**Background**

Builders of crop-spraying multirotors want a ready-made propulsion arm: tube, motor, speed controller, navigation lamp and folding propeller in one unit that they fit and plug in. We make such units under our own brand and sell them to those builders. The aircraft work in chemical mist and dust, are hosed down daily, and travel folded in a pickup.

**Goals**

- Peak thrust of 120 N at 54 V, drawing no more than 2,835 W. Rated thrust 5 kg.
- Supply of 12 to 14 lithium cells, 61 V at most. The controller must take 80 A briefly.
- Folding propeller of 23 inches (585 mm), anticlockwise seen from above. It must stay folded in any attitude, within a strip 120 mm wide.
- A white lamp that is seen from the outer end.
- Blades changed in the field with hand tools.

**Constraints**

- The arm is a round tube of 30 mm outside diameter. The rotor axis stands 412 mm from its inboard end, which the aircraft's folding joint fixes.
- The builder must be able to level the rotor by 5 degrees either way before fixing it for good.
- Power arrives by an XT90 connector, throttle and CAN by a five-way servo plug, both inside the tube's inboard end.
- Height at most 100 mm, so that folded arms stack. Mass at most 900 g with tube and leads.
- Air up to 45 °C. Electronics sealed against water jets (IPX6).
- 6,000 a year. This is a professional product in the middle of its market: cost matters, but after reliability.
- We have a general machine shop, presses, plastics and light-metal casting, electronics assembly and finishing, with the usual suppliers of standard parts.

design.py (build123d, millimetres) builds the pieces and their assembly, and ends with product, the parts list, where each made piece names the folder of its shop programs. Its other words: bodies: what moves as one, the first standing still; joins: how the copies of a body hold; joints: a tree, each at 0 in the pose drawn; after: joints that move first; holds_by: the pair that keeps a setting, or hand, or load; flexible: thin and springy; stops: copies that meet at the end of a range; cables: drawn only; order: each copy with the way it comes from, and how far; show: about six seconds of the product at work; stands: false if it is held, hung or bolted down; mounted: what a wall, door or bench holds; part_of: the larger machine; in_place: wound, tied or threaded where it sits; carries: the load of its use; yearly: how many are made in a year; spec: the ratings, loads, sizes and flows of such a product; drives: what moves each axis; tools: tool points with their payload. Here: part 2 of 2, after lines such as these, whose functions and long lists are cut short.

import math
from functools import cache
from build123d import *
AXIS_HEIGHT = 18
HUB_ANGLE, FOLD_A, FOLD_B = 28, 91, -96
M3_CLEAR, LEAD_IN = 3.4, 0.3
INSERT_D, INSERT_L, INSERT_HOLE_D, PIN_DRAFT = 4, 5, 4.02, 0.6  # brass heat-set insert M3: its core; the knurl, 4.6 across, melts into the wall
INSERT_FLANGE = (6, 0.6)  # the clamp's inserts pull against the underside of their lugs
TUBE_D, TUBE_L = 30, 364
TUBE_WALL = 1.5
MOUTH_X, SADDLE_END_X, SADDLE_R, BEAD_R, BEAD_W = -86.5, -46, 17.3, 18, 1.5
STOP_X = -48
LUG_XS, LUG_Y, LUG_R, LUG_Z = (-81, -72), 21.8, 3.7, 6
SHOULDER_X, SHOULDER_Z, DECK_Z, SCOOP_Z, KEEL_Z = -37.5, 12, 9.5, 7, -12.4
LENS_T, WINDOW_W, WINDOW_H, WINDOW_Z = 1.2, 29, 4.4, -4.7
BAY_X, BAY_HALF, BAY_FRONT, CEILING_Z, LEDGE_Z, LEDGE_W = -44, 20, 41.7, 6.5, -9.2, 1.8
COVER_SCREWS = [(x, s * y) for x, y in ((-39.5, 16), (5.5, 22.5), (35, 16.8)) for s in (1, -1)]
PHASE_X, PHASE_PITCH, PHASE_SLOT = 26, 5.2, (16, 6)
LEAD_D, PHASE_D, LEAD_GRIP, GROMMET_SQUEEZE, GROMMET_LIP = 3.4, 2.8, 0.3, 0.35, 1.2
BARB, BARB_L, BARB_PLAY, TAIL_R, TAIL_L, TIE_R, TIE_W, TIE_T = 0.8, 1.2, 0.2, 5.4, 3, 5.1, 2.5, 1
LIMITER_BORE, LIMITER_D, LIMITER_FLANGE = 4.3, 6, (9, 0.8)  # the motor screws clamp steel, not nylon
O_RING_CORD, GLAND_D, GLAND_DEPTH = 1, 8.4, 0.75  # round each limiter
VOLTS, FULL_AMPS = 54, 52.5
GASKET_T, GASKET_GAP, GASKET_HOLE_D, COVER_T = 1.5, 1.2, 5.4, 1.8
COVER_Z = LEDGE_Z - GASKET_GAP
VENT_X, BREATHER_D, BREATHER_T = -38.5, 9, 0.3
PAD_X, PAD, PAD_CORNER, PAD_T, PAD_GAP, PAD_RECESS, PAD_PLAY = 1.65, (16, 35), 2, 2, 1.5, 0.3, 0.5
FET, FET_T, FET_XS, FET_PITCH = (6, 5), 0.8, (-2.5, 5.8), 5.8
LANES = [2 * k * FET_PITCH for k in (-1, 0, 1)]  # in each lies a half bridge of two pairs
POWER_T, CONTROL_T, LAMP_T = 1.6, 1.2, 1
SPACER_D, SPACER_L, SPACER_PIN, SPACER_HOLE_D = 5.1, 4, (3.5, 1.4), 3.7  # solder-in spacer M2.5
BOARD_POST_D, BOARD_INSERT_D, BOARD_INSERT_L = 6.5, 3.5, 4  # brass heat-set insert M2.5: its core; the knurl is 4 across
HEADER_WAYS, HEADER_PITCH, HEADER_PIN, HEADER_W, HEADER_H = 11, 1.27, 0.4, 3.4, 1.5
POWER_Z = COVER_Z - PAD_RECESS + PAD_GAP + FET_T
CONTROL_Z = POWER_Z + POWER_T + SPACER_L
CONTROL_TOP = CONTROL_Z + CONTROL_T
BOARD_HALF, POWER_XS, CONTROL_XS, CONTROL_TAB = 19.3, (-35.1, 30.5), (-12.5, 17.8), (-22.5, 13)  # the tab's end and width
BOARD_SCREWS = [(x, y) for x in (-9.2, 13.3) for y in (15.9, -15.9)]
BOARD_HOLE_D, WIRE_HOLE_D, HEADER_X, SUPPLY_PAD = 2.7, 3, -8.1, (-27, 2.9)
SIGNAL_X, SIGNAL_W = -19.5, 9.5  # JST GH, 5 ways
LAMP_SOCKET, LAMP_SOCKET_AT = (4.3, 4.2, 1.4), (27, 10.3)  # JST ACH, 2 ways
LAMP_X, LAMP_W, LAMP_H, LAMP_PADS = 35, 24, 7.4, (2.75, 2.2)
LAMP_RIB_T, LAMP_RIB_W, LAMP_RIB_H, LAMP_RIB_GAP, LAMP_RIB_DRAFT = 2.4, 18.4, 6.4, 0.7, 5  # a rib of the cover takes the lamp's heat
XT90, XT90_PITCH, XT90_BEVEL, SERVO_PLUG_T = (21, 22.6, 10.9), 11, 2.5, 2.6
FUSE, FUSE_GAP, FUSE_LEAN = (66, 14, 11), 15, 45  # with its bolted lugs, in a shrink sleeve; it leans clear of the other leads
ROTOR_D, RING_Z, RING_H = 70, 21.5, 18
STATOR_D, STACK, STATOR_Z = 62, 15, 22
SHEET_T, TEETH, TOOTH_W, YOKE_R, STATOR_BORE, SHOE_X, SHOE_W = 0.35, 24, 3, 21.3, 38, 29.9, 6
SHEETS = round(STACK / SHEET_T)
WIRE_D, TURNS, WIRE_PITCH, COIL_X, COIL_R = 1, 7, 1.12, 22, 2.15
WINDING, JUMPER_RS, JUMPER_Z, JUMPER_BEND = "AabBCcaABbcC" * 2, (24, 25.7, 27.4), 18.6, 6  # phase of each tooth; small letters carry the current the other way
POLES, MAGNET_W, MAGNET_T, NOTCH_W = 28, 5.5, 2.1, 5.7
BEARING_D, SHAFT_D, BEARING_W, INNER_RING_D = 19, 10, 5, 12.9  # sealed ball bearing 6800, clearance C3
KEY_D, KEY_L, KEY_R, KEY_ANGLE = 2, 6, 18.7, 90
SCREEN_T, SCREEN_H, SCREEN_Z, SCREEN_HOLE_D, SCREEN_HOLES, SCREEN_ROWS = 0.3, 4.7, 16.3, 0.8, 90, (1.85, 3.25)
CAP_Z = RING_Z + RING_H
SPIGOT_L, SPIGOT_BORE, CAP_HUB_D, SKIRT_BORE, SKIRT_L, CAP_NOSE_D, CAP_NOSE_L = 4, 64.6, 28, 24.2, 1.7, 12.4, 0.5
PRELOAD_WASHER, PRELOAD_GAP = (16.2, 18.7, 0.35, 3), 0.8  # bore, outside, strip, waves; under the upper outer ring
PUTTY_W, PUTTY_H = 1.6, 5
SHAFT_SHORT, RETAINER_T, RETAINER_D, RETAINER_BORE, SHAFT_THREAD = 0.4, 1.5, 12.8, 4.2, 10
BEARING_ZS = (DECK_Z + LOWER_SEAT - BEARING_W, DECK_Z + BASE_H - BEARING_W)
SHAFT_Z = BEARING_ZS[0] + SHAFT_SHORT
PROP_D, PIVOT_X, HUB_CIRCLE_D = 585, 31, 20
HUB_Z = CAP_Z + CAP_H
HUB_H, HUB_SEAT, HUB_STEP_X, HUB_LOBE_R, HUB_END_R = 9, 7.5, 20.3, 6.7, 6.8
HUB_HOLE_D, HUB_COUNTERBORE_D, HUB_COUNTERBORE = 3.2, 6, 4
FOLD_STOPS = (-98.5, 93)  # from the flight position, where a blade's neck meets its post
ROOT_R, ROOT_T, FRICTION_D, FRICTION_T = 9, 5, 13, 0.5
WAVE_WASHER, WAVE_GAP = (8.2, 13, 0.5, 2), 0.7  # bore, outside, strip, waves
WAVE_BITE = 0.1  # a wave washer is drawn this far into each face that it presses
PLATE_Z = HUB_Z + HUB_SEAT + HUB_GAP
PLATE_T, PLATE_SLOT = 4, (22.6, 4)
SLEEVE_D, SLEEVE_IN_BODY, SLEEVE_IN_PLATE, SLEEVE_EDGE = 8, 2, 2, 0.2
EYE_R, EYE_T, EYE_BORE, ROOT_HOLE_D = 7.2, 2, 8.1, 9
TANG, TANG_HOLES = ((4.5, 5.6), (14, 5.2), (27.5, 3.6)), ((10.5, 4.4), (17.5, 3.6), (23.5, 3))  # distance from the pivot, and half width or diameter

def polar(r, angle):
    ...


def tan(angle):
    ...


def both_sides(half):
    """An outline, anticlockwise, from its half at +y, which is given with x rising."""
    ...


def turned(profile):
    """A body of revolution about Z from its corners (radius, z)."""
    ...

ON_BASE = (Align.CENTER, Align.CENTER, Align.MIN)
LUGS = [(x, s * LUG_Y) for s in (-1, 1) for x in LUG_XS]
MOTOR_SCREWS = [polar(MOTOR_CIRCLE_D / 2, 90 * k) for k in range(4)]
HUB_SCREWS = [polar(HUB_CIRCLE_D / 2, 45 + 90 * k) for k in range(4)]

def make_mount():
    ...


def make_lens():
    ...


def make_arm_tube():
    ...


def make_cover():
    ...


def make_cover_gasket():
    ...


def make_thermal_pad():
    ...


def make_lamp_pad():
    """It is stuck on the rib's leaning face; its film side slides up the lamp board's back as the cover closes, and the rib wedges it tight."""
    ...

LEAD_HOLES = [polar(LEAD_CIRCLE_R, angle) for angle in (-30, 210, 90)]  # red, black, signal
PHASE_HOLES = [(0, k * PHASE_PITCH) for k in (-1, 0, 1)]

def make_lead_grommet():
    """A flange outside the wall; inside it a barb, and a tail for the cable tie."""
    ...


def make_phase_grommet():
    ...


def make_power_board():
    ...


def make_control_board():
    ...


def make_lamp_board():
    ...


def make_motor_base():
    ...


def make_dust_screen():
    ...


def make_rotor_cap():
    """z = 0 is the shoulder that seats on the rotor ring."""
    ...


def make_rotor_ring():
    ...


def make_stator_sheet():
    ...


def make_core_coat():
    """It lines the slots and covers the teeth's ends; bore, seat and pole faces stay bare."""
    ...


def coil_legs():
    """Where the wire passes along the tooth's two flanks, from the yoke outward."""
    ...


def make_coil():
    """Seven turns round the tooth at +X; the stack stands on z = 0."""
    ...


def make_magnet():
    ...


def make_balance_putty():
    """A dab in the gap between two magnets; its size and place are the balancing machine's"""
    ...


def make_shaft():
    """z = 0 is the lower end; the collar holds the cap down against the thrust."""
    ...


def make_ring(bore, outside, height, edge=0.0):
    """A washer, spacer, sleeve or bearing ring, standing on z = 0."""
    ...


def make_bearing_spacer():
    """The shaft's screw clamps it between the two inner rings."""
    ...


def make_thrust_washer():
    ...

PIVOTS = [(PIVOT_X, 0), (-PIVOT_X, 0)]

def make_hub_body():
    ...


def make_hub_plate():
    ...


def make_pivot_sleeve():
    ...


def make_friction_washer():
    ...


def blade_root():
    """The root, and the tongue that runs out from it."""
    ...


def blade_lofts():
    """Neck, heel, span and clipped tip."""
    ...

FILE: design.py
def make_blade_eye():
    with BuildPart() as eye:
        with BuildSketch() as plan:
            with Locations(Rot(0, 0, 180)):
                Circle(EYE_R)
            Polygon(*both_sides([(0, TANG[0][1]), *TANG]), align=None)
            fillet([v for v in plan.vertices() if v.X > TANG[-1][0] - 1], 2.5)
            fillet([v for v in plan.vertices() if abs(v.X - TANG[0][0]) < 1], 4)
        extrude(amount=EYE_T / 2, both=True)
        Hole(EYE_BORE / 2)
        for x, d in TANG_HOLES:
            with Locations((x, 0)):
                Hole(d / 2)
    return eye.part


def blade_moulding():
    with BuildPart() as blade:
        for stretch in blade_lofts():
            add(stretch)
        add(blade_root())
    return blade.part


def make_blade():
    """The pivot is the origin, in the middle of the root; the leading edge is at +Y."""
    with BuildPart() as blade:
        add(blade_moulding())
        Hole(ROOT_HOLE_D / 2)
        add(make_blade_eye(), mode=Mode.SUBTRACT)
    return blade.part


# ---------------------------------------------------------------- standard parts

def make_screw(d, length, head_d, head_h, key, button=False):
    """ISO 4762 socket cap screw, or ISO 7380 button head."""
    with BuildPart() as screw:
        with BuildSketch(Plane.XZ):
            with BuildLine():
                rim, crown = ((head_d / 2, 0.15 * head_h), (0.62 * key, head_h)) if button else ((head_d / 2, 0.9 * head_h), (0.45 * head_d, head_h))
                Polyline(crown, (0, head_h), (0, -length), (0.38 * d, -length), (d / 2, 0.12 * d - length), (d / 2, 0), (head_d / 2, 0), rim)
                RadiusArc(crown, rim, head_d / 2) if button else Line(crown, rim)
            make_face()
        revolve(axis=Axis.Z)
        with BuildSketch(Plane.XY.offset(head_h)):
            RegularPolygon(key / 2, 6, major_radius=False)
        extrude(amount=-0.55 * head_h, mode=Mode.SUBTRACT)
    return screw.part


def make_key():
    with BuildPart() as key:
        Cylinder(KEY_D / 2, KEY_L, align=ON_BASE)
        chamfer(key.edges().filter_by(GeomType.CIRCLE), 0.2)
    return key.part


def make_flanged(bore, d, length, flange_d, flange_t):
    """An insert, limiter or spacer: the shank hangs from z = 0, the flange stands on it."""
    return turned([(bore / 2, -length), (d / 2 - 0.1, -length), (d / 2, 0.1 - length), (d / 2, 0), (flange_d / 2, 0), (flange_d / 2, flange_t), (bore / 2, flange_t)])


def make_wave_washer(bore, outside, strip, waves, gap):
    """z = 0 is the lower face of its gap."""
    rise = (gap - strip) / 2 + WAVE_BITE
    with BuildPart() as flank:
        for phase in range(0, 181, 30):
            with BuildSketch(Plane.XZ.rotated((0, 0, phase / waves))):
                with Locations(((bore + outside) / 4, gap / 2 + polar(rise, phase)[0])):
                    Rectangle((outside - bore) / 2, strip)
        loft()
        mirror(about=Plane.XZ)
    with BuildPart() as washer:
        with PolarLocations(0, waves):
            add(flank.part)
    return washer.part


def make_breather():
    with BuildPart() as patch:
        Cylinder(BREATHER_D / 2, BREATHER_T, align=ON_BASE)
    return patch.part


def make_mosfet():
    """It hangs from z = 0; its bare metal top faces the thermal pad."""
    with BuildPart() as fet:
        with BuildSketch():
            Rectangle(*FET)
        extrude(amount=-FET_T, taper=5)
    return fet.part


def make_stack_header():
    with BuildPart() as header:
        Box(HEADER_W, HEADER_WAYS * HEADER_PITCH + HEADER_PIN, HEADER_H, align=ON_BASE)
        with GridLocations(0, HEADER_PITCH, 1, HEADER_WAYS):
            Box(5.4, HEADER_PIN, 0.3, align=ON_BASE)
        with GridLocations(HEADER_PITCH, HEADER_PITCH, 2, HEADER_WAYS):
            Box(HEADER_PIN, HEADER_PIN, SPACER_L - 0.6, align=ON_BASE)
    return header.part


def make_stack_socket():
    """Its soldered face is z = 0."""
    height = SPACER_L - HEADER_H - 0.3
    with BuildPart() as socket:
        Box(HEADER_W, HEADER_WAYS * HEADER_PITCH + HEADER_PIN, height, align=ON_BASE)
        with GridLocations(0, HEADER_PITCH, 1, HEADER_WAYS):
            Box(5.4, HEADER_PIN, 0.3, align=ON_BASE)
        with Locations((0, 0, 0.3)), GridLocations(HEADER_PITCH, HEADER_PITCH, 2, HEADER_WAYS):
            Box(HEADER_PIN, HEADER_PIN, height, align=ON_BASE, mode=Mode.SUBTRACT)
    return socket.part


def make_o_ring():
    with BuildPart() as ring:
        Torus((LIMITER_D + O_RING_CORD) / 2, O_RING_CORD / 2)
    return ring.part


def make_cable_tie():
    """It squeezes the grommet's tail onto the three leads, and keeps a pull off their soldered ends."""
    with BuildPart() as tie:
        add(make_ring(2 * TIE_R, 2 * (TIE_R + TIE_T), TIE_W))
        with Locations((0, -TIE_R - TIE_T / 2)):
            Box(4.5, 3.5, 4.5, align=(Align.CENTER, Align.MAX, Align.MIN))
    return tie.part


def make_signal_socket():
    """Side entry; its mouth is at +X."""
    with BuildPart() as socket:
        Box(4, SIGNAL_W, 4.2, align=ON_BASE)
        with Locations((0.5, 0, 2)):
            Box(3, SIGNAL_W - 1.4, 2.4, mode=Mode.SUBTRACT)
            Box(3, 1.6, 1.7, align=ON_BASE, mode=Mode.SUBTRACT)
    return socket.part


def make_signal_plug():
    with BuildPart() as plug:
        with Locations((1, 0, 2)):
            Box(4, SIGNAL_W - 1.4, 2.4)
            Box(4, 1.6, 1.7, align=ON_BASE)  # key
    return plug.part


def make_lamp_plug():
    """It is pressed into its socket from above; the wires leave at +X."""
    length, width, height = LAMP_SOCKET
    with BuildPart() as plug:
        with Locations((0, 0, 0.3)):
            Box(length - 0.8, width - 1.2, height - 0.3, align=ON_BASE)
        with Locations((length / 4, 0, 0.5)):
            Box(length / 2, width - 2, height - 0.5, align=ON_BASE)  # key
    return plug.part


def make_lamp_socket():
    with BuildPart() as socket:
        Box(*LAMP_SOCKET, align=ON_BASE)
        add(make_lamp_plug(), mode=Mode.SUBTRACT)
    return socket.part


def make_battery_plug():
    """XT90: one side is bevelled, so that it mates one way only. The leads enter at x = 0."""
    with BuildPart() as plug:
        with BuildSketch(Plane.YZ) as face:
            Rectangle(*XT90[1:])
            chamfer(face.vertices().group_by(Axis.X)[0], XT90_BEVEL)
        extrude(amount=-XT90[0])
        with BuildSketch(Plane.YZ.offset(-XT90[0])):
            offset(face.sketch_local, -0.8, mode=Mode.ADD)
            with GridLocations(XT90_PITCH, 0, 2, 1):
                Circle(2.25, mode=Mode.SUBTRACT)
        extrude(amount=10, mode=Mode.SUBTRACT)
    return plug.part


def make_fuse():
    """A strip fuse and its two lugs in their sleeve; the leads enter at the ends."""
    with BuildPart() as fuse:
        Box(*FUSE, align=(Align.MIN, Align.CENTER, Align.CENTER))
        for end in (0, -1):
            chamfer(fuse.edges().group_by(Axis.X)[end], 2)
    return fuse.part


def make_throttle_plug():
    """Five ways at 2.54, with a polarising rib."""
    with BuildPart() as plug:
        with BuildSketch(Plane.YZ):
            Rectangle(12.7, SERVO_PLUG_T)
            with Locations((4, SERVO_PLUG_T / 2)):
                Rectangle(1, 1.4)
        extrude(amount=-14)
        with BuildSketch(Plane.YZ.offset(-14)):
            with GridLocations(2.54, 0, 5, 1):
                Rectangle(1, 1)
        extrude(amount=6, mode=Mode.SUBTRACT)
    return plug.part


# ---------------------------------------------------------------- assembly

def at(x=0.0, y=0.0, z=0.0, turn=0.0):
    return Location((x, y, AXIS_HEIGHT + z), (0, 0, turn))


def on_rotor(x=0.0, y=0.0, z=0.0, turn=0.0):
    return Rot(0, 0, HUB_ANGLE) * at(x, y, z, turn)


def spot(x, y, z):
    return [x, y, AXIS_HEIGHT + z]


FROM_BELOW, FACING_OUT = Rot(180, 0, 0), Plane.YZ.location
ROOT_Z, TIE_X, PHASE_TOP = PLATE_Z - FRICTION_T - ROOT_T / 2, BAY_X + BARB_PLAY + BARB_L, STATOR_Z - COIL_R - WIRE_D / 2
PLUG_X, PLUG_Y = STOP_X - TUBE_L + XT90[0] + 3, -0.8
PLUG_Z = XT90[2] / 2 - math.sqrt((TUBE_D / 2 - TUBE_WALL) ** 2 - (XT90[1] / 2 + PLUG_Y) ** 2)
FUSE_X = PLUG_X + FUSE_GAP
FUSE_Y, FUSE_Z = polar(math.sqrt((TUBE_D / 2 - TUBE_WALL) ** 2 - (FUSE[1] / 2) ** 2) - FUSE[2] / 2, FUSE_LEAN - 90)
MOTOR_SCREW_Z, WASHER_Z = CEILING_Z - LIMITER_FLANGE[1], BEARING_ZS[0] - RETAINER_T

if __name__ == "__main__":
    blade, sheet, coil, magnet, mosfet = make_blade(), make_stator_sheet(), make_coil(), make_magnet(), make_mosfet()
    sleeve, friction_washer, eye, putty = make_pivot_sleeve(), make_friction_washer(), make_blade_eye(), make_balance_putty()
    clamp_screw, hub_screw = make_screw(3, 12, 5.5, 3, 2.5), make_screw(3, 12, 5.5, 3, 2.5)
    pivot_screw, motor_screw = make_screw(4, 18, 7.6, 2.2, 2.5, True), make_screw(4, 10, 7.6, 2.2, 2.5, True)
    cover_screw, board_screw = make_screw(3, 8, 5.7, 1.65, 2, True), make_screw(2.5, 10, 4.7, 1.4, 1.5, True)
    insert, clamp_insert = make_ring(3, INSERT_D, -INSERT_L), make_flanged(3, INSERT_D, INSERT_L, *INSERT_FLANGE)
    limiter, spacer = make_flanged(LIMITER_BORE, LIMITER_D, DECK_Z - CEILING_Z, *LIMITER_FLANGE), make_flanged(BOARD_HOLE_D, *SPACER_PIN, SPACER_D, SPACER_L)
    board_insert, wave_washer, o_ring = make_ring(2.5, BOARD_INSERT_D, -BOARD_INSERT_L), make_wave_washer(*WAVE_WASHER, WAVE_GAP), make_o_ring()
    outer_ring, inner_ring = make_ring(INNER_RING_D + 0.1, BEARING_D, BEARING_W, LEAD_IN), make_ring(SHAFT_D, INNER_RING_D, BEARING_W)
    assembly = Compound(children=[
        at(STOP_X) * make_arm_tube(),  # Arm tube-1
        at(PLUG_X, PLUG_Y, PLUG_Z) * make_battery_plug(),  # Battery plug-1
        at(PLUG_X, 0, PLUG_Z + (XT90[2] + SERVO_PLUG_T) / 2) * make_throttle_plug(),  # Throttle plug-1
        at(FUSE_X, FUSE_Y, FUSE_Z) * Rot(FUSE_LEAN, 0, 0) * make_fuse(),  # Fuse-1
        at() * make_mount(),  # Mount-1
        *[at(x, y, -LUG_Z) * FROM_BELOW * clamp_insert for x, y in LUGS],  # Clamp insert
        *[at(x, y, LEDGE_Z) * FROM_BELOW * insert for x, y in COVER_SCREWS],  # Insert
        *[at(x, y, CONTROL_TOP) * FROM_BELOW * board_insert for x, y in BOARD_SCREWS],  # Board insert
        *[at(x, y, LUG_Z) * clamp_screw for x, y in LUGS],  # Clamp screw
        at(STOP_X) * FACING_OUT * make_lead_grommet(),  # Lead grommet-1
        at(TIE_X) * FACING_OUT * make_cable_tie(),  # Cable tie-1
        at(PHASE_X, 0, DECK_Z) * make_phase_grommet(),  # Phase grommet-1
        at() * make_lens(),  # Lens-1
        at(LAMP_X, 0, WINDOW_Z) * FACING_OUT * make_lamp_board(),  # Lamp board-1
        at(LAMP_X - LAMP_RIB_GAP - LAMP_RIB_H * tan(LAMP_RIB_DRAFT), 0, COVER_Z + LAMP_RIB_H) * Rot(0, -LAMP_RIB_DRAFT, 0) * make_lamp_pad(),  # Lamp thermal pad-1
        at(z=COVER_Z) * make_cover(),  # Cover-1
        at(z=COVER_Z - (GASKET_T - GASKET_GAP) / 2) * make_cover_gasket(),  # Cover gasket-1
        *[at(x, y, COVER_Z - COVER_T) * FROM_BELOW * cover_screw for x, y in COVER_SCREWS],  # Cover screw
        at(VENT_X, 0, COVER_Z) * make_breather(),  # Breather-1
        at(PAD_X, 0, COVER_Z - PAD_RECESS) * make_thermal_pad(),  # Thermal pad-1
        *[at(x, y + s * FET_PITCH / 2, POWER_Z) * mosfet for y in LANES for x in FET_XS for s in (-1, 1)],  # MOSFET
        at(z=POWER_Z) * make_power_board(),  # Power board-1
        at(HEADER_X, 0, POWER_Z + POWER_T) * make_stack_header(),  # Stack header-1
        at(HEADER_X, 0, CONTROL_Z) * FROM_BELOW * make_stack_socket(),  # Stack socket-1
        *[at(x, y, POWER_Z + POWER_T) * spacer for x, y in BOARD_SCREWS],  # Spacer
        at(z=CONTROL_Z) * make_control_board(),  # Control board-1
        *[at(x, y, POWER_Z) * FROM_BELOW * board_screw for x, y in BOARD_SCREWS],  # Board screw
        at(SIGNAL_X, 0, CONTROL_TOP, 180) * make_signal_socket(),  # Signal socket-1
        at(SIGNAL_X, 0, CONTROL_TOP, 180) * make_signal_plug(),  # Signal plug-1
        at(*LAMP_SOCKET_AT, POWER_Z) * FROM_BELOW * make_lamp_socket(),  # Lamp socket-1
        at(*LAMP_SOCKET_AT, POWER_Z) * FROM_BELOW * make_lamp_plug(),  # Lamp plug-1
        *[at(x, y, DECK_Z - GLAND_DEPTH / 2) * o_ring for x, y in MOTOR_SCREWS],  # O-ring
        at(z=DECK_Z) * make_motor_base(),  # Motor base-1
        *[at(x, y, CEILING_Z) * FROM_BELOW * limiter for x, y in MOTOR_SCREWS],  # Limiter
        *[at(x, y, MOTOR_SCREW_Z) * FROM_BELOW * motor_screw for x, y in MOTOR_SCREWS],  # Motor screw
        at(z=SCREEN_Z, turn=120) * make_dust_screen(),  # Dust screen-1
        *[at(z=STATOR_Z + k * SHEET_T) * sheet for k in range(SHEETS)],  # Stator sheet
        at(*polar(KEY_R, KEY_ANGLE), STATOR_Z + STACK - KEY_L) * make_key(),  # Stator key-1
        at(z=STATOR_Z) * make_core_coat(),  # Core coat-1
        *[at(z=STATOR_Z, turn=k * 360 / TEETH) * coil for k in range(TEETH)],  # Coil
        *[at(z=z) * outer_ring for z in BEARING_ZS],  # Bearing outer ring
        *[at(z=z) * inner_ring for z in BEARING_ZS],  # Bearing inner ring
        at(z=SHAFT_Z) * make_shaft(),  # Shaft-1
        at(z=BEARING_ZS[0] + BEARING_W) * make_bearing_spacer(),  # Bearing spacer-1
        at(z=BEARING_ZS[1] - PRELOAD_GAP) * make_wave_washer(*PRELOAD_WASHER, PRELOAD_GAP),  # Preload washer-1
        at(z=WASHER_Z) * make_thrust_washer(),  # Thrust washer-1
        at(z=WASHER_Z) * FROM_BELOW * motor_screw,  # Shaft screw-1
        on_rotor(z=CAP_Z) * make_rotor_cap(),  # Rotor cap-1
        on_rotor(z=RING_Z) * make_rotor_ring(),  # Rotor ring-1
        *[on_rotor(z=STATOR_Z, turn=k * 360 / POLES) * magnet for k in range(POLES)],  # Magnet
        *[on_rotor(z=z, turn=180 / POLES) * putty for z in (STATOR_Z, CAP_Z - SPIGOT_L - PUTTY_H - 0.5)],  # Balance putty
        on_rotor(z=HUB_Z) * make_hub_body(),  # Hub body-1
        *[on_rotor(x, y, HUB_Z + HUB_H - HUB_COUNTERBORE) * hub_screw for x, y in HUB_SCREWS],  # Hub screw
        *[on_rotor(x, y, HUB_Z + HUB_SEAT - SLEEVE_IN_BODY) * sleeve for x, y in PIVOTS],  # Pivot sleeve
        *[on_rotor(x, y, HUB_Z + HUB_SEAT) * wave_washer for x, y in PIVOTS],  # Wave washer
        *[on_rotor(x, y, z) * friction_washer for z in (HUB_Z + HUB_SEAT + WAVE_GAP, PLATE_Z - FRICTION_T) for x, y in PIVOTS],  # Friction washer
        on_rotor(PIVOT_X, 0, ROOT_Z, FOLD_A) * blade,  # Blade-1
        on_rotor(-PIVOT_X, 0, ROOT_Z, 180 + FOLD_B) * blade,  # Blade-2
        on_rotor(PIVOT_X, 0, ROOT_Z, FOLD_A) * eye,  # Blade eye-1
        on_rotor(-PIVOT_X, 0, ROOT_Z, 180 + FOLD_B) * eye,  # Blade eye-2
        on_rotor(z=PLATE_Z) * make_hub_plate(),  # Hub plate-1
        *[on_rotor(x, y, PLATE_Z + PLATE_T) * pivot_screw for x, y in PIVOTS],  # Pivot screw
    ])


def copies(name, last, first=1):
    return [f"{name}-{k}" for k in range(first, last + 1)]


def made(name, material, finish, **more):
    return {name: {"folder": name.lower().replace(" ", "_"), "material": material, "finish": finish, **more}}


def put(names, way, travel):
    return {"put": names if isinstance(names, list) else [names], "from": way, "travel": travel}


def lead(finish, start, hole, end, end_x=PLUG_X):
    """From its board through the grommet and along the tube to its plug or fuse."""
    return {"d": LEAD_D, "finish": finish, "through": [
        ["pod", spot(*start), INBOARD], ["pod", spot(TIE_X + TAIL_L, *hole), INBOARD], ["pod", spot(STOP_X - 6, *hole), INBOARD], ["arm", spot(end_x, *end), INBOARD]]}


def lamp_wire(colour, side):
    """From its plug under the power board, round the board's end, up beside the cover's rib and over it to the lamp."""
    x, y = LAMP_SOCKET_AT[0] + LAMP_SOCKET[0] / 2, LAMP_SOCKET_AT[1] + side * 0.6
    between, height = POWER_XS[1] + 1.5, WINDOW_Z + LAMP_PADS[1]
    return {"d": 0.6, "finish": f"{colour} plastic", "through": [
        ["pod", spot(x, y, POWER_Z - 0.85), OUTBOARD], ["pod", spot(between, y, POWER_Z + 1), UP],
        ["pod", spot(between + side * 0.4, y - 4, height), [0, -1, 0]], ["pod", spot(LAMP_X, side * LAMP_PADS[0], height), OUTBOARD]]}


def jumpers(phase):
    """The wire of one phase under the stator: from its lead through its eight coils to the next lead, in delta."""
    def end(x, y, turn, z):
        return math.hypot(x, y), turn + math.degrees(math.atan2(y, x)), z
    first, *_, last = coil_legs()
    ends = [end(PHASE_X, PHASE_HOLES[phase][1], 0, PHASE_TOP)]
    for k, letter in enumerate(WINDING):
        if letter.upper() == "ABC"[phase]:
            ends += [end(leg.X, leg.Y, k * 360 / TEETH, STATOR_Z) for leg in ((first, last) if letter.isupper() else (last, first))]
    ends.append(end(PHASE_X, PHASE_HOLES[(phase + 1) % 3][1], 360, PHASE_TOP))
    for (r0, a0, z0), (r1, a1, z1) in zip(ends[::2], ends[1::2]):
        steps = max(2, round((a1 - a0) / 12))
        lane = [(r0, a0 + JUMPER_BEND), *[(JUMPER_RS[phase], a0 + (a1 - a0) * k / steps) for k in range(2, steps - 1)], (r1, a1 - JUMPER_BEND)]
        way = [["pod", spot(*polar(r, a), JUMPER_Z), [*polar(1, a + 90), 0]] for r, a in (lane if steps > 2 else [((r0 + r1) / 2, (a0 + a1) / 2)])]
        yield {"d": WIRE_D, "finish": "copper", "through": [["pod", spot(*polar(r0, a0), z0), DOWN], *way, ["pod", spot(*polar(r1, a1), z1), UP]]}


UP, DOWN, OUTBOARD, INBOARD = [0, 0, 1], [0, 0, -1], [1, 0, 0], [-1, 0, 0]
SHEET_COPIES, COILS, MAGNETS, FETS = copies("Stator sheet", SHEETS), copies("Coil", TEETH), copies("Magnet", POLES), copies("MOSFET", 12)
MIDDLE_SHEET, INSERTS = SHEET_COPIES[SHEETS // 2], copies("Clamp insert", 4) + copies("Insert", 6) + copies("Board insert", 4)
LIMITERS, SPACERS, PUTTY = copies("Limiter", 4), copies("Spacer", 4), copies("Balance putty", 2)
BEARINGS = [[f"Bearing outer ring-{k}", f"Bearing inner ring-{k}"] for k in (1, 2)]

product = {
    "name": "Multirotor propulsion arm 12 to 14 cells",
    "yearly": 6000,
    "part_of": "multirotor drone",
    "stands": False,
    "mounted": ["Arm tube-1"],
    "pieces": {
        **made("Mount", "PA6-GF30", "#262626 plastic"),
        **made("Lens", "PC", "clear"),
        **made("Cover", "aluminium A380", "#1c1c1c paint"),
        **made("Cover gasket", "silicone", "black rubber"),
        **made("Lead grommet", "silicone", "black rubber"),
        **made("Phase grommet", "silicone", "black rubber"),
        **made("Power board", "FR4", "green plastic"),
        **made("Control board", "FR4", "green plastic"),
        **made("Lamp board", "FR4", "white plastic"),
        **made("Motor base", "aluminium 6061-T6", "black anodised"),
        **made("Dust screen", "stainless steel 304", "blackened steel"),
        **made("Stator sheet", "electrical steel M270-35A", "steel"),
        **made("Coil", "copper", "copper", flexible=True),
        **made("Shaft", "stainless steel 420", "stainless steel"),
        **made("Bearing spacer", "stainless steel 303", "stainless steel"),
        **made("Thrust washer", "stainless steel 304", "stainless steel"),
        **made("Rotor cap", "aluminium 6061-T6", "black anodised"),
        **made("Rotor ring", "mild steel S235", "nickel"),
        **made("Hub body", "aluminium 6061-T6", "black anodised"),
        **made("Hub plate", "aluminium 6061-T6", "black anodised"),
        **made("Pivot sleeve", "stainless steel 303", "stainless steel"),
        **made("Friction washer", "PET", "black plastic"),
        **made("Blade", "PA6-GF30", "#454545 plastic"),
        **made("Blade eye", "stainless spring steel 301", "stainless steel"),
        "Arm tube": {"bought": "carbon fibre tube 30 x 27 x 364, 3K twill", "material": "carbon fibre", "finish": "#141414 plastic", "grams": 75},
        "Magnet": {"bought": "arc magnet NdFeB N45SH 15 x 5.5 x 2.1", "material": "neodymium", "finish": "nickel", "grams": 1.3},
        "Bearing outer ring": {"bought": "BEARING 6800"},
        "Bearing inner ring": {"bought": "BEARING 6800"},
        "Preload washer": {"bought": "wave washer for ball bearings 16.2 x 18.7 x 0.35, free height 1.3, 30 N at 0.8", "material": "stainless spring steel 301", "finish": "stainless steel", "grams": 0.2, "flexible": True},
        "Core coat": {"bought": "insulating epoxy resin, class 180", "material": "resin", "finish": "#2f7a4a plastic", "grams": 1.6},
        "Balance putty": {"bought": "epoxy resin balancing putty", "material": "resin", "finish": "#3060b0 plastic", "grams": 0.03},
        "Thermal pad": {"bought": "thermal gap pad 16 x 35 x 2, ceramic-filled silicone, 6 W/mK", "material": "silicone", "finish": "#7f9fc4 rubber", "grams": 3.5},
        "Lamp thermal pad": {"bought": "thermal gap pad 16 x 4.4 x 1.5, ceramic-filled silicone, film on one face, 3 W/mK", "material": "silicone", "finish": "#7f9fc4 rubber", "grams": 0.3},
        "Breather": {"bought": "adhesive vent 9, oil-repellent membrane on a polyester carrier, IP67", "material": "PET", "finish": "white plastic", "grams": 0.02},
        "Stator key": {"bought": "ISO2338 2x6"},
        "Insert": {"bought": "INSERT M3x5"},
        "Clamp insert": {"bought": "flanged heat-set insert M3 x 5, flange 6 x 0.6", "material": "brass", "finish": "brass", "grams": 0.35,
                         "threads": [{"male": False, "d": 3, "pitch": 0.5, "from": [0, 0, INSERT_FLANGE[1]], "to": [0, 0, -INSERT_L]}]},
        "Board insert": {"bought": "INSERT M2.5x4"},
        # The bright screws are A2 stainless; the black ones have a zinc flake coat against the weather
        "Clamp screw": {"bought": "ISO4762 M3x12", "finish": "stainless steel"},
        "Hub screw": {"bought": "ISO4762 M3x12", "finish": "black zinc flake"},
        "Pivot screw": {"bought": "ISO7380 M4x18", "finish": "stainless steel"},
        "Motor screw": {"bought": "ISO7380 M4x10", "finish": "stainless steel"},
        "Shaft screw": {"bought": "ISO7380 M4x10", "finish": "stainless steel"},
        "Cover screw": {"bought": "ISO7380 M3x8", "finish": "black zinc flake"},
        "Board screw": {"bought": "ISO7380 M2.5x10", "finish": "stainless steel"},
        "Limiter": {"bought": "flanged compression limiter M4, knurled, 4.3 x 6 x 3", "material": "stainless steel 303", "finish": "stainless steel", "grams": 0.6},
        "Wave washer": {"bought": "wave washer 8.2 x 13 x 0.5, two waves, free height 0.9, 40 N at 0.7", "material": "stainless spring steel 301", "finish": "blackened steel", "grams": 0.3, "flexible": True},
        "O-ring": {"bought": "ORING 6x1"},
        "Cable tie": {"bought": "cable tie 2.5 x 100, trimmed", "material": "PA6", "finish": "black plastic", "grams": 0.15, "flexible": True},
        "Spacer": {"bought": "solder-in spacer WA-SMST 2.7 x 5.1 x 4", "material": "steel", "finish": "tin", "grams": 0.5},
        "MOSFET": {"bought": "MOSFET BSC040N10NS5SC, SuperSO8 with bare metal top, 100 V 140 A, loss 1.6 W", "finish": "black plastic", "grams": 0.1},

        "Stack header": {"bought": "board-to-board header 2 x 11, pitch 1.27, 1 A", "finish": "black plastic", "grams": 0.3},
        "Stack socket": {"bought": "board-to-board socket 2 x 11, pitch 1.27, 2.2 high, 1 A", "finish": "black plastic", "grams": 0.3},
        "Signal socket": {"bought": "JST GH socket SM05B, 1 A", "finish": "white plastic", "grams": 0.2},
        "Signal plug": {"bought": "JST GH plug GHR-05V, 1 A", "finish": "white plastic", "grams": 0.1},
        "Lamp socket": {"bought": "JST ACH socket BM02B, 2 A", "finish": "white plastic", "grams": 0.03},
        "Lamp plug": {"bought": "JST ACH plug ACHR-02V, 2 A", "finish": "white plastic", "grams": 0.02},
        "Battery plug": {"bought": "XT90 plug, 54 V, 90 A", "finish": "yellow plastic", "grams": 7.5},  # it mates the aircraft's anti-spark XT90-S
        "Throttle plug": {"bought": "servo plug, 5 ways at 2.54, 3 A", "finish": "black plastic", "grams": 0.8},
        "Fuse": {"bought": "MIDI strip fuse 60 A, 70 V DC, slow, at most 20,000 A2s, with two M5 lugs, screws, nuts and glue-lined shrink sleeve", "finish": "black plastic", "grams": 18},
    },
    "bodies": {
        "arm": ["Arm tube-1", "Battery plug-1", "Throttle plug-1", "Fuse-1"],
        "pod": ["Mount-1", *INSERTS, *copies("Clamp screw", 4), "Lead grommet-1", "Cable tie-1", *copies("O-ring", 4), "Phase grommet-1", "Lens-1", "Lamp board-1", "Lamp thermal pad-1", "Cover-1", "Cover gasket-1",
                *copies("Cover screw", 6), "Breather-1", "Thermal pad-1", *FETS, "Power board-1", "Stack header-1", "Stack socket-1", *SPACERS, "Control board-1", *copies("Board screw", 4),
                "Signal socket-1", "Signal plug-1", "Lamp socket-1", "Lamp plug-1", "Motor base-1", *LIMITERS, *copies("Motor screw", 4), "Dust screen-1",
                *SHEET_COPIES, "Stator key-1", "Core coat-1", *COILS, *copies("Bearing outer ring", 2), "Preload washer-1"],
        "rotor": ["Rotor cap-1", "Rotor ring-1", *MAGNETS, *PUTTY, "Shaft-1", *copies("Bearing inner ring", 2), "Bearing spacer-1", "Thrust washer-1", "Shaft screw-1", "Hub body-1",
                  *copies("Hub screw", 4), *copies("Pivot sleeve", 2), *copies("Wave washer", 2), *copies("Friction washer", 4), "Hub plate-1", *copies("Pivot screw", 2)],
        "blade A": ["Blade-1", "Blade eye-1"],
        "blade B": ["Blade-2", "Blade eye-2"],
    },
    "joins": [
        ["Battery plug-1", "Arm tube-1", "rests"], ["Throttle plug-1", "Battery plug-1", "rests"], ["Fuse-1", "Arm tube-1", "rests"],
        *[[name, "Mount-1", "press"] for name in INSERTS + LIMITERS],  # knurled, and melted in hot
        *[[name, "Mount-1", "press"] for name in ("Lead grommet-1", "Phase grommet-1")],  # squeezed in their holes, between flange and barb
        ["Cable tie-1", "Lead grommet-1", "tie"],
        ["Lens-1", "Mount-1", "glue"], ["Lamp board-1", "Mount-1", "glue"], ["Lamp thermal pad-1", "Cover-1", "glue"], ["Thermal pad-1", "Cover-1", "glue"], ["Breather-1", "Cover-1", "glue"],
        *[[name, "Power board-1", "solder"] for name in (*FETS, *SPACERS, "Stack header-1", "Lamp socket-1")],
        *[[name, "Control board-1", "solder"] for name in ("Stack socket-1", "Signal socket-1")],
        ["Stack socket-1", "Stack header-1", "press"],
        ["Signal plug-1", "Signal socket-1", "press"], ["Lamp plug-1", "Lamp socket-1", "press"],  # they latch as well
        *[[upper, lower, "glue"] for lower, upper in zip(SHEET_COPIES, SHEET_COPIES[1:])], ["Core coat-1", MIDDLE_SHEET, "glue"],
        *[[name, "Motor base-1", "glue"] for name in (*SHEET_COPIES, "Stator key-1", "Dust screen-1")],
        # The lower bearing locates the rotor and takes the thrust; the upper outer ring floats on its preload washer.
        ["Bearing outer ring-1", "Motor base-1", "press"],  # with retaining compound, for the hot motor
        *[[name, "Shaft-1", "press"] for name in ("Bearing inner ring-2", "Rotor cap-1")],
        ["Rotor ring-1", "Rotor cap-1", "press"],  # pressed and bonded
        *[[name, "Rotor ring-1", "glue"] for name in MAGNETS + PUTTY],
        *[[f"Blade-{k}", f"Blade eye-{k}", "overmould"] for k in (1, 2)],
        # threadlocker
        ["Shaft screw-1", "Shaft-1", "glue"], *[[name, "Motor base-1", "glue"] for name in copies("Motor screw", 4)],
        *[[name, "Rotor cap-1", "glue"] for name in copies("Hub screw", 4)], *[[name, "Hub body-1", "glue"] for name in copies("Pivot screw", 2)],
        *[[name, insert, "glue"] for name, insert in zip(copies("Clamp screw", 4) + copies("Cover screw", 6) + copies("Board screw", 4), INSERTS)],
    ],
    "joints": [
        # The clamp turns freely while slack; it is set once, by a few degrees, to level the motor. Tight, it holds 1.2 kN along the tube; the aircraft's builder then rivets it.
        {"name": "clamp roll", "type": "hinge", "on": "arm", "moves": "pod", "at": spot((MOUTH_X + STOP_X) / 2, 0, 0), "axis": OUTBOARD, "holds_by": ["Mount-1", "Arm tube-1"]},
        {"name": "rotor", "type": "hinge", "on": "pod", "moves": "rotor", "at": spot(0, 0, STATOR_Z), "axis": UP},
        {"name": "fold A", "type": "hinge", "on": "rotor", "moves": "blade A", "at": spot(*polar(PIVOT_X, HUB_ANGLE), ROOT_Z), "axis": UP,
         "range": [FOLD_STOPS[0] - FOLD_A, FOLD_STOPS[1] - FOLD_A], "after": {"fold B": -FOLD_B}, "holds_by": ["Friction washer-3", "Blade-1"]},
        {"name": "fold B", "type": "hinge", "on": "rotor", "moves": "blade B", "at": spot(*polar(-PIVOT_X, HUB_ANGLE), ROOT_Z), "axis": UP,
         "range": [FOLD_STOPS[0] - FOLD_B, FOLD_STOPS[1] - FOLD_B], "after": {"fold A": -FOLD_A}, "holds_by": ["Friction washer-4", "Blade-2"]},
    ],
    "stops": [{"joint": joint, "at": stop - fold, "between": [name, "Hub body-1"]} for joint, fold, name in (("fold A", FOLD_A, "Blade-1"), ("fold B", FOLD_B, "Blade-2")) for stop in FOLD_STOPS],
    "drives": [{"joint": "rotor", "by": [MIDDLE_SHEET, "Magnet-1"], "rated": 1.4, "peak": 3.15, "speed": 6465 * 6, "brake": False}],
    "tools": [{"on": "Hub body-1", "at": spot(0, 0, HUB_Z + HUB_H), "payload_kg": 5}],
    "carries": [{"on": ["Hub body-1"], "newtons": 120, "way": UP}],
    # Rails: VBAT 44 to 61 V, 52 A (80 A briefly), from the aircraft's battery by the XT90 plug (90 A), the red lead's 60 A fuse and the red and black 14 AWG silicone leads to the power board,
    #   where six polymer capacitors (490 uF, 24 A of ripple) and a suppressor diode hold the bus;
    #   12 V 0.4 A from the control board's step-down converter, for the gate drivers and the lamp; 3.3 V 0.1 A from its regulator, for processor, current amplifiers and CAN.
    # Motor: three half bridges on the power board, by three 16 AWG phase leads; gate drivers on the control board, by the stack header. Eight coils a phase, in delta.
    # Sensors: a Kelvin pair from each phase's shunts, dividers on bus and phases, and a thermistor, by the stack header; the rotor's angle is estimated from them. No brake, encoder or fan drive.
    # Lamp: a transistor on the control board, by the stack header and two wires from the power board's underside.
    # Throttle pulse, through an optocoupler, and CAN, with 100 ohms in its ground: the five-core lead, whose end is blocked with sealant.
    # The supply leads' stripped ends, which turn down into the board's holes, and the crossings of the winding's wires aren't drawn
    "cables": [
        lead("red rubber", (*SUPPLY_PAD, POWER_Z + POWER_T + LEAD_D / 2), LEAD_HOLES[0], (FUSE_Y, FUSE_Z), FUSE_X + FUSE[0]),
        {"d": LEAD_D, "finish": "red rubber", "through": [["arm", spot(FUSE_X, FUSE_Y, FUSE_Z), INBOARD], ["arm", spot(PLUG_X, PLUG_Y + XT90_PITCH / 2, PLUG_Z), INBOARD]]},
        lead("black rubber", (SUPPLY_PAD[0], -SUPPLY_PAD[1], POWER_Z + POWER_T + LEAD_D / 2), LEAD_HOLES[1], (PLUG_Y - XT90_PITCH / 2, PLUG_Z)),
        lead("grey plastic", (SIGNAL_X - 3, 0, CONTROL_TOP + 2), LEAD_HOLES[2], (0, PLUG_Z + (XT90[2] + SERVO_PLUG_T) / 2)),
        *[{"d": PHASE_D, "finish": f"{colour} rubber", "through": [["pod", spot(PHASE_X, y, PHASE_TOP), DOWN], ["pod", spot(PHASE_X, y, POWER_Z + POWER_T), DOWN]]}
          for colour, (_, y) in zip(("blue", "yellow", "orange"), PHASE_HOLES)],
        *[wire for phase in range(3) for wire in jumpers(phase)],
        *[lamp_wire(colour, side) for colour, side in (("red", 1), ("black", -1))],
    ],
    "order": [
        # The bell is balanced in two planes to grade G6.3 (1 g mm), with putty between the magnets.
        {"group": "bell", "steps": [
            {"put": ["Rotor cap-1"]}, put("Shaft-1", UP, 40), put("Rotor ring-1", DOWN, 35), put(MAGNETS, DOWN, 30), {"put": PUTTY, "in_place": "poured"},
            put(BEARINGS[1], DOWN, 28), put("Bearing spacer-1", DOWN, 22)]},
        # The sheets are stacked on a keyed mandrel and bonded to one core, which is powder coated, wound and varnished before it meets the base.
        {"group": "stator", "steps": [
            {"put": SHEET_COPIES[:1]}, *[put(name, UP, 2) for name in SHEET_COPIES[1:]], {"put": ["Core coat-1"], "in_place": "poured"}, {"put": COILS, "in_place": "wound"}]},
        # Each bearing is pressed by its tight ring alone; the motor then closes upside down on two sliding fits. Shaft screw: 1.5 N m.
        {"group": "motor", "steps": [
            {"put": ["Motor base-1"]}, put("Stator key-1", UP, 12), put(BEARINGS[0], DOWN, 15), put("@stator", UP, 22), put("Dust screen-1", DOWN, 15),
            put("Preload washer-1", UP, 10), put("@bell", UP, 30), put("Thrust washer-1", DOWN, 10), put("Shaft screw-1", DOWN, 18)]},
        # The controller is stacked, plugged and tried on the bench, with its leads on.
        {"group": "logic", "steps": [{"put": ["Control board-1"]}, put("Signal socket-1", UP, 8), put("Stack socket-1", DOWN, 5), put("Signal plug-1", INBOARD, 6)]},
        {"group": "controller", "steps": [
            {"put": ["Power board-1"]}, put([*FETS, "Lamp socket-1"], DOWN, 5), put([*SPACERS, "Stack header-1"], UP, 15), put("@logic", UP, 15)]},
        {"group": "lid", "steps": [{"put": ["Cover-1"]}, put("Cover gasket-1", UP, 8), put(["Thermal pad-1", "Breather-1"], UP, 8), put("Lamp thermal pad-1", OUTBOARD, 12)]},
        # Each blade is moulded over its eye. The blades are weighed and paired to 2 g mm about the shaft; the heavier one's tip is dressed.
        *[{"group": f"blade {k}", "steps": [{"put": [f"Blade eye-{k}"]}, put(f"Blade-{k}", UP, 15)]} for k in (1, 2)],
        {"put": ["Mount-1"]}, put(INSERTS + LIMITERS, DOWN, 28), put("Phase grommet-1", UP, 15), put("Lens-1", OUTBOARD, 10),
        put(copies("O-ring", 4), UP, 12), put("@motor", UP, 20), put(copies("Motor screw", 4), DOWN, 36),  # 2 N m
        # The leads go ahead through the open hole; the controller rises onto its two pegs, and the tinned phase leads, which their grommet holds at pitch, are soldered from below.
        put("@controller", DOWN, 28), put(copies("Board screw", 4), DOWN, 25), put("Lamp board-1", DOWN, 20), put("Lamp plug-1", DOWN, 8),
        put("Lead grommet-1", INBOARD, 50), {"put": ["Cable tie-1"], "in_place": "tied"},
        put("@lid", DOWN, 15), put(copies("Cover screw", 6), DOWN, 18),
        put("Hub body-1", UP, 10), put(copies("Hub screw", 4), UP, 25), put(copies("Pivot sleeve", 2), UP, 12), put(copies("Wave washer", 2), UP, 12), put(copies("Friction washer", 2), UP, 12),
        put("@blade 1", UP, 25), put("@blade 2", UP, 25), put(copies("Friction washer", 4, 3), UP, 8), put("Hub plate-1", UP, 8), put(copies("Pivot screw", 2), UP, 22),  # 2 N m
        put("Arm tube-1", INBOARD, 45), put(copies("Clamp screw", 4), UP, 25), put("Fuse-1", INBOARD, 110), put("Battery plug-1", INBOARD, 30), put("Throttle plug-1", INBOARD, 30),
    ],
    "show": [
        {"move": {"fold A": -FOLD_A, "fold B": -FOLD_B}, "seconds": 1.5},
        {"move": {"clamp roll": 5}, "seconds": 0.4},
        {"move": {"clamp roll": 0}, "seconds": 0.4},
        {"light": True, "seconds": 0.4},
        {"move": {"rotor": 2160}, "seconds": 3.5, "steady": True},
    ],
    "spec": {
        "grams": 710 + 75 + 18,  # the unit with blades and leads, the tube, and the fuse
        "volts": VOLTS, "watts": VOLTS * FULL_AMPS, "ip": 6,
        "loads": [{"on": "Hub body-1", "newtons": 120, "way": UP, "at": spot(0, 0, HUB_Z + HUB_H)}, {"joint": "rotor", "newton_metres": 3.15}],
    },
}
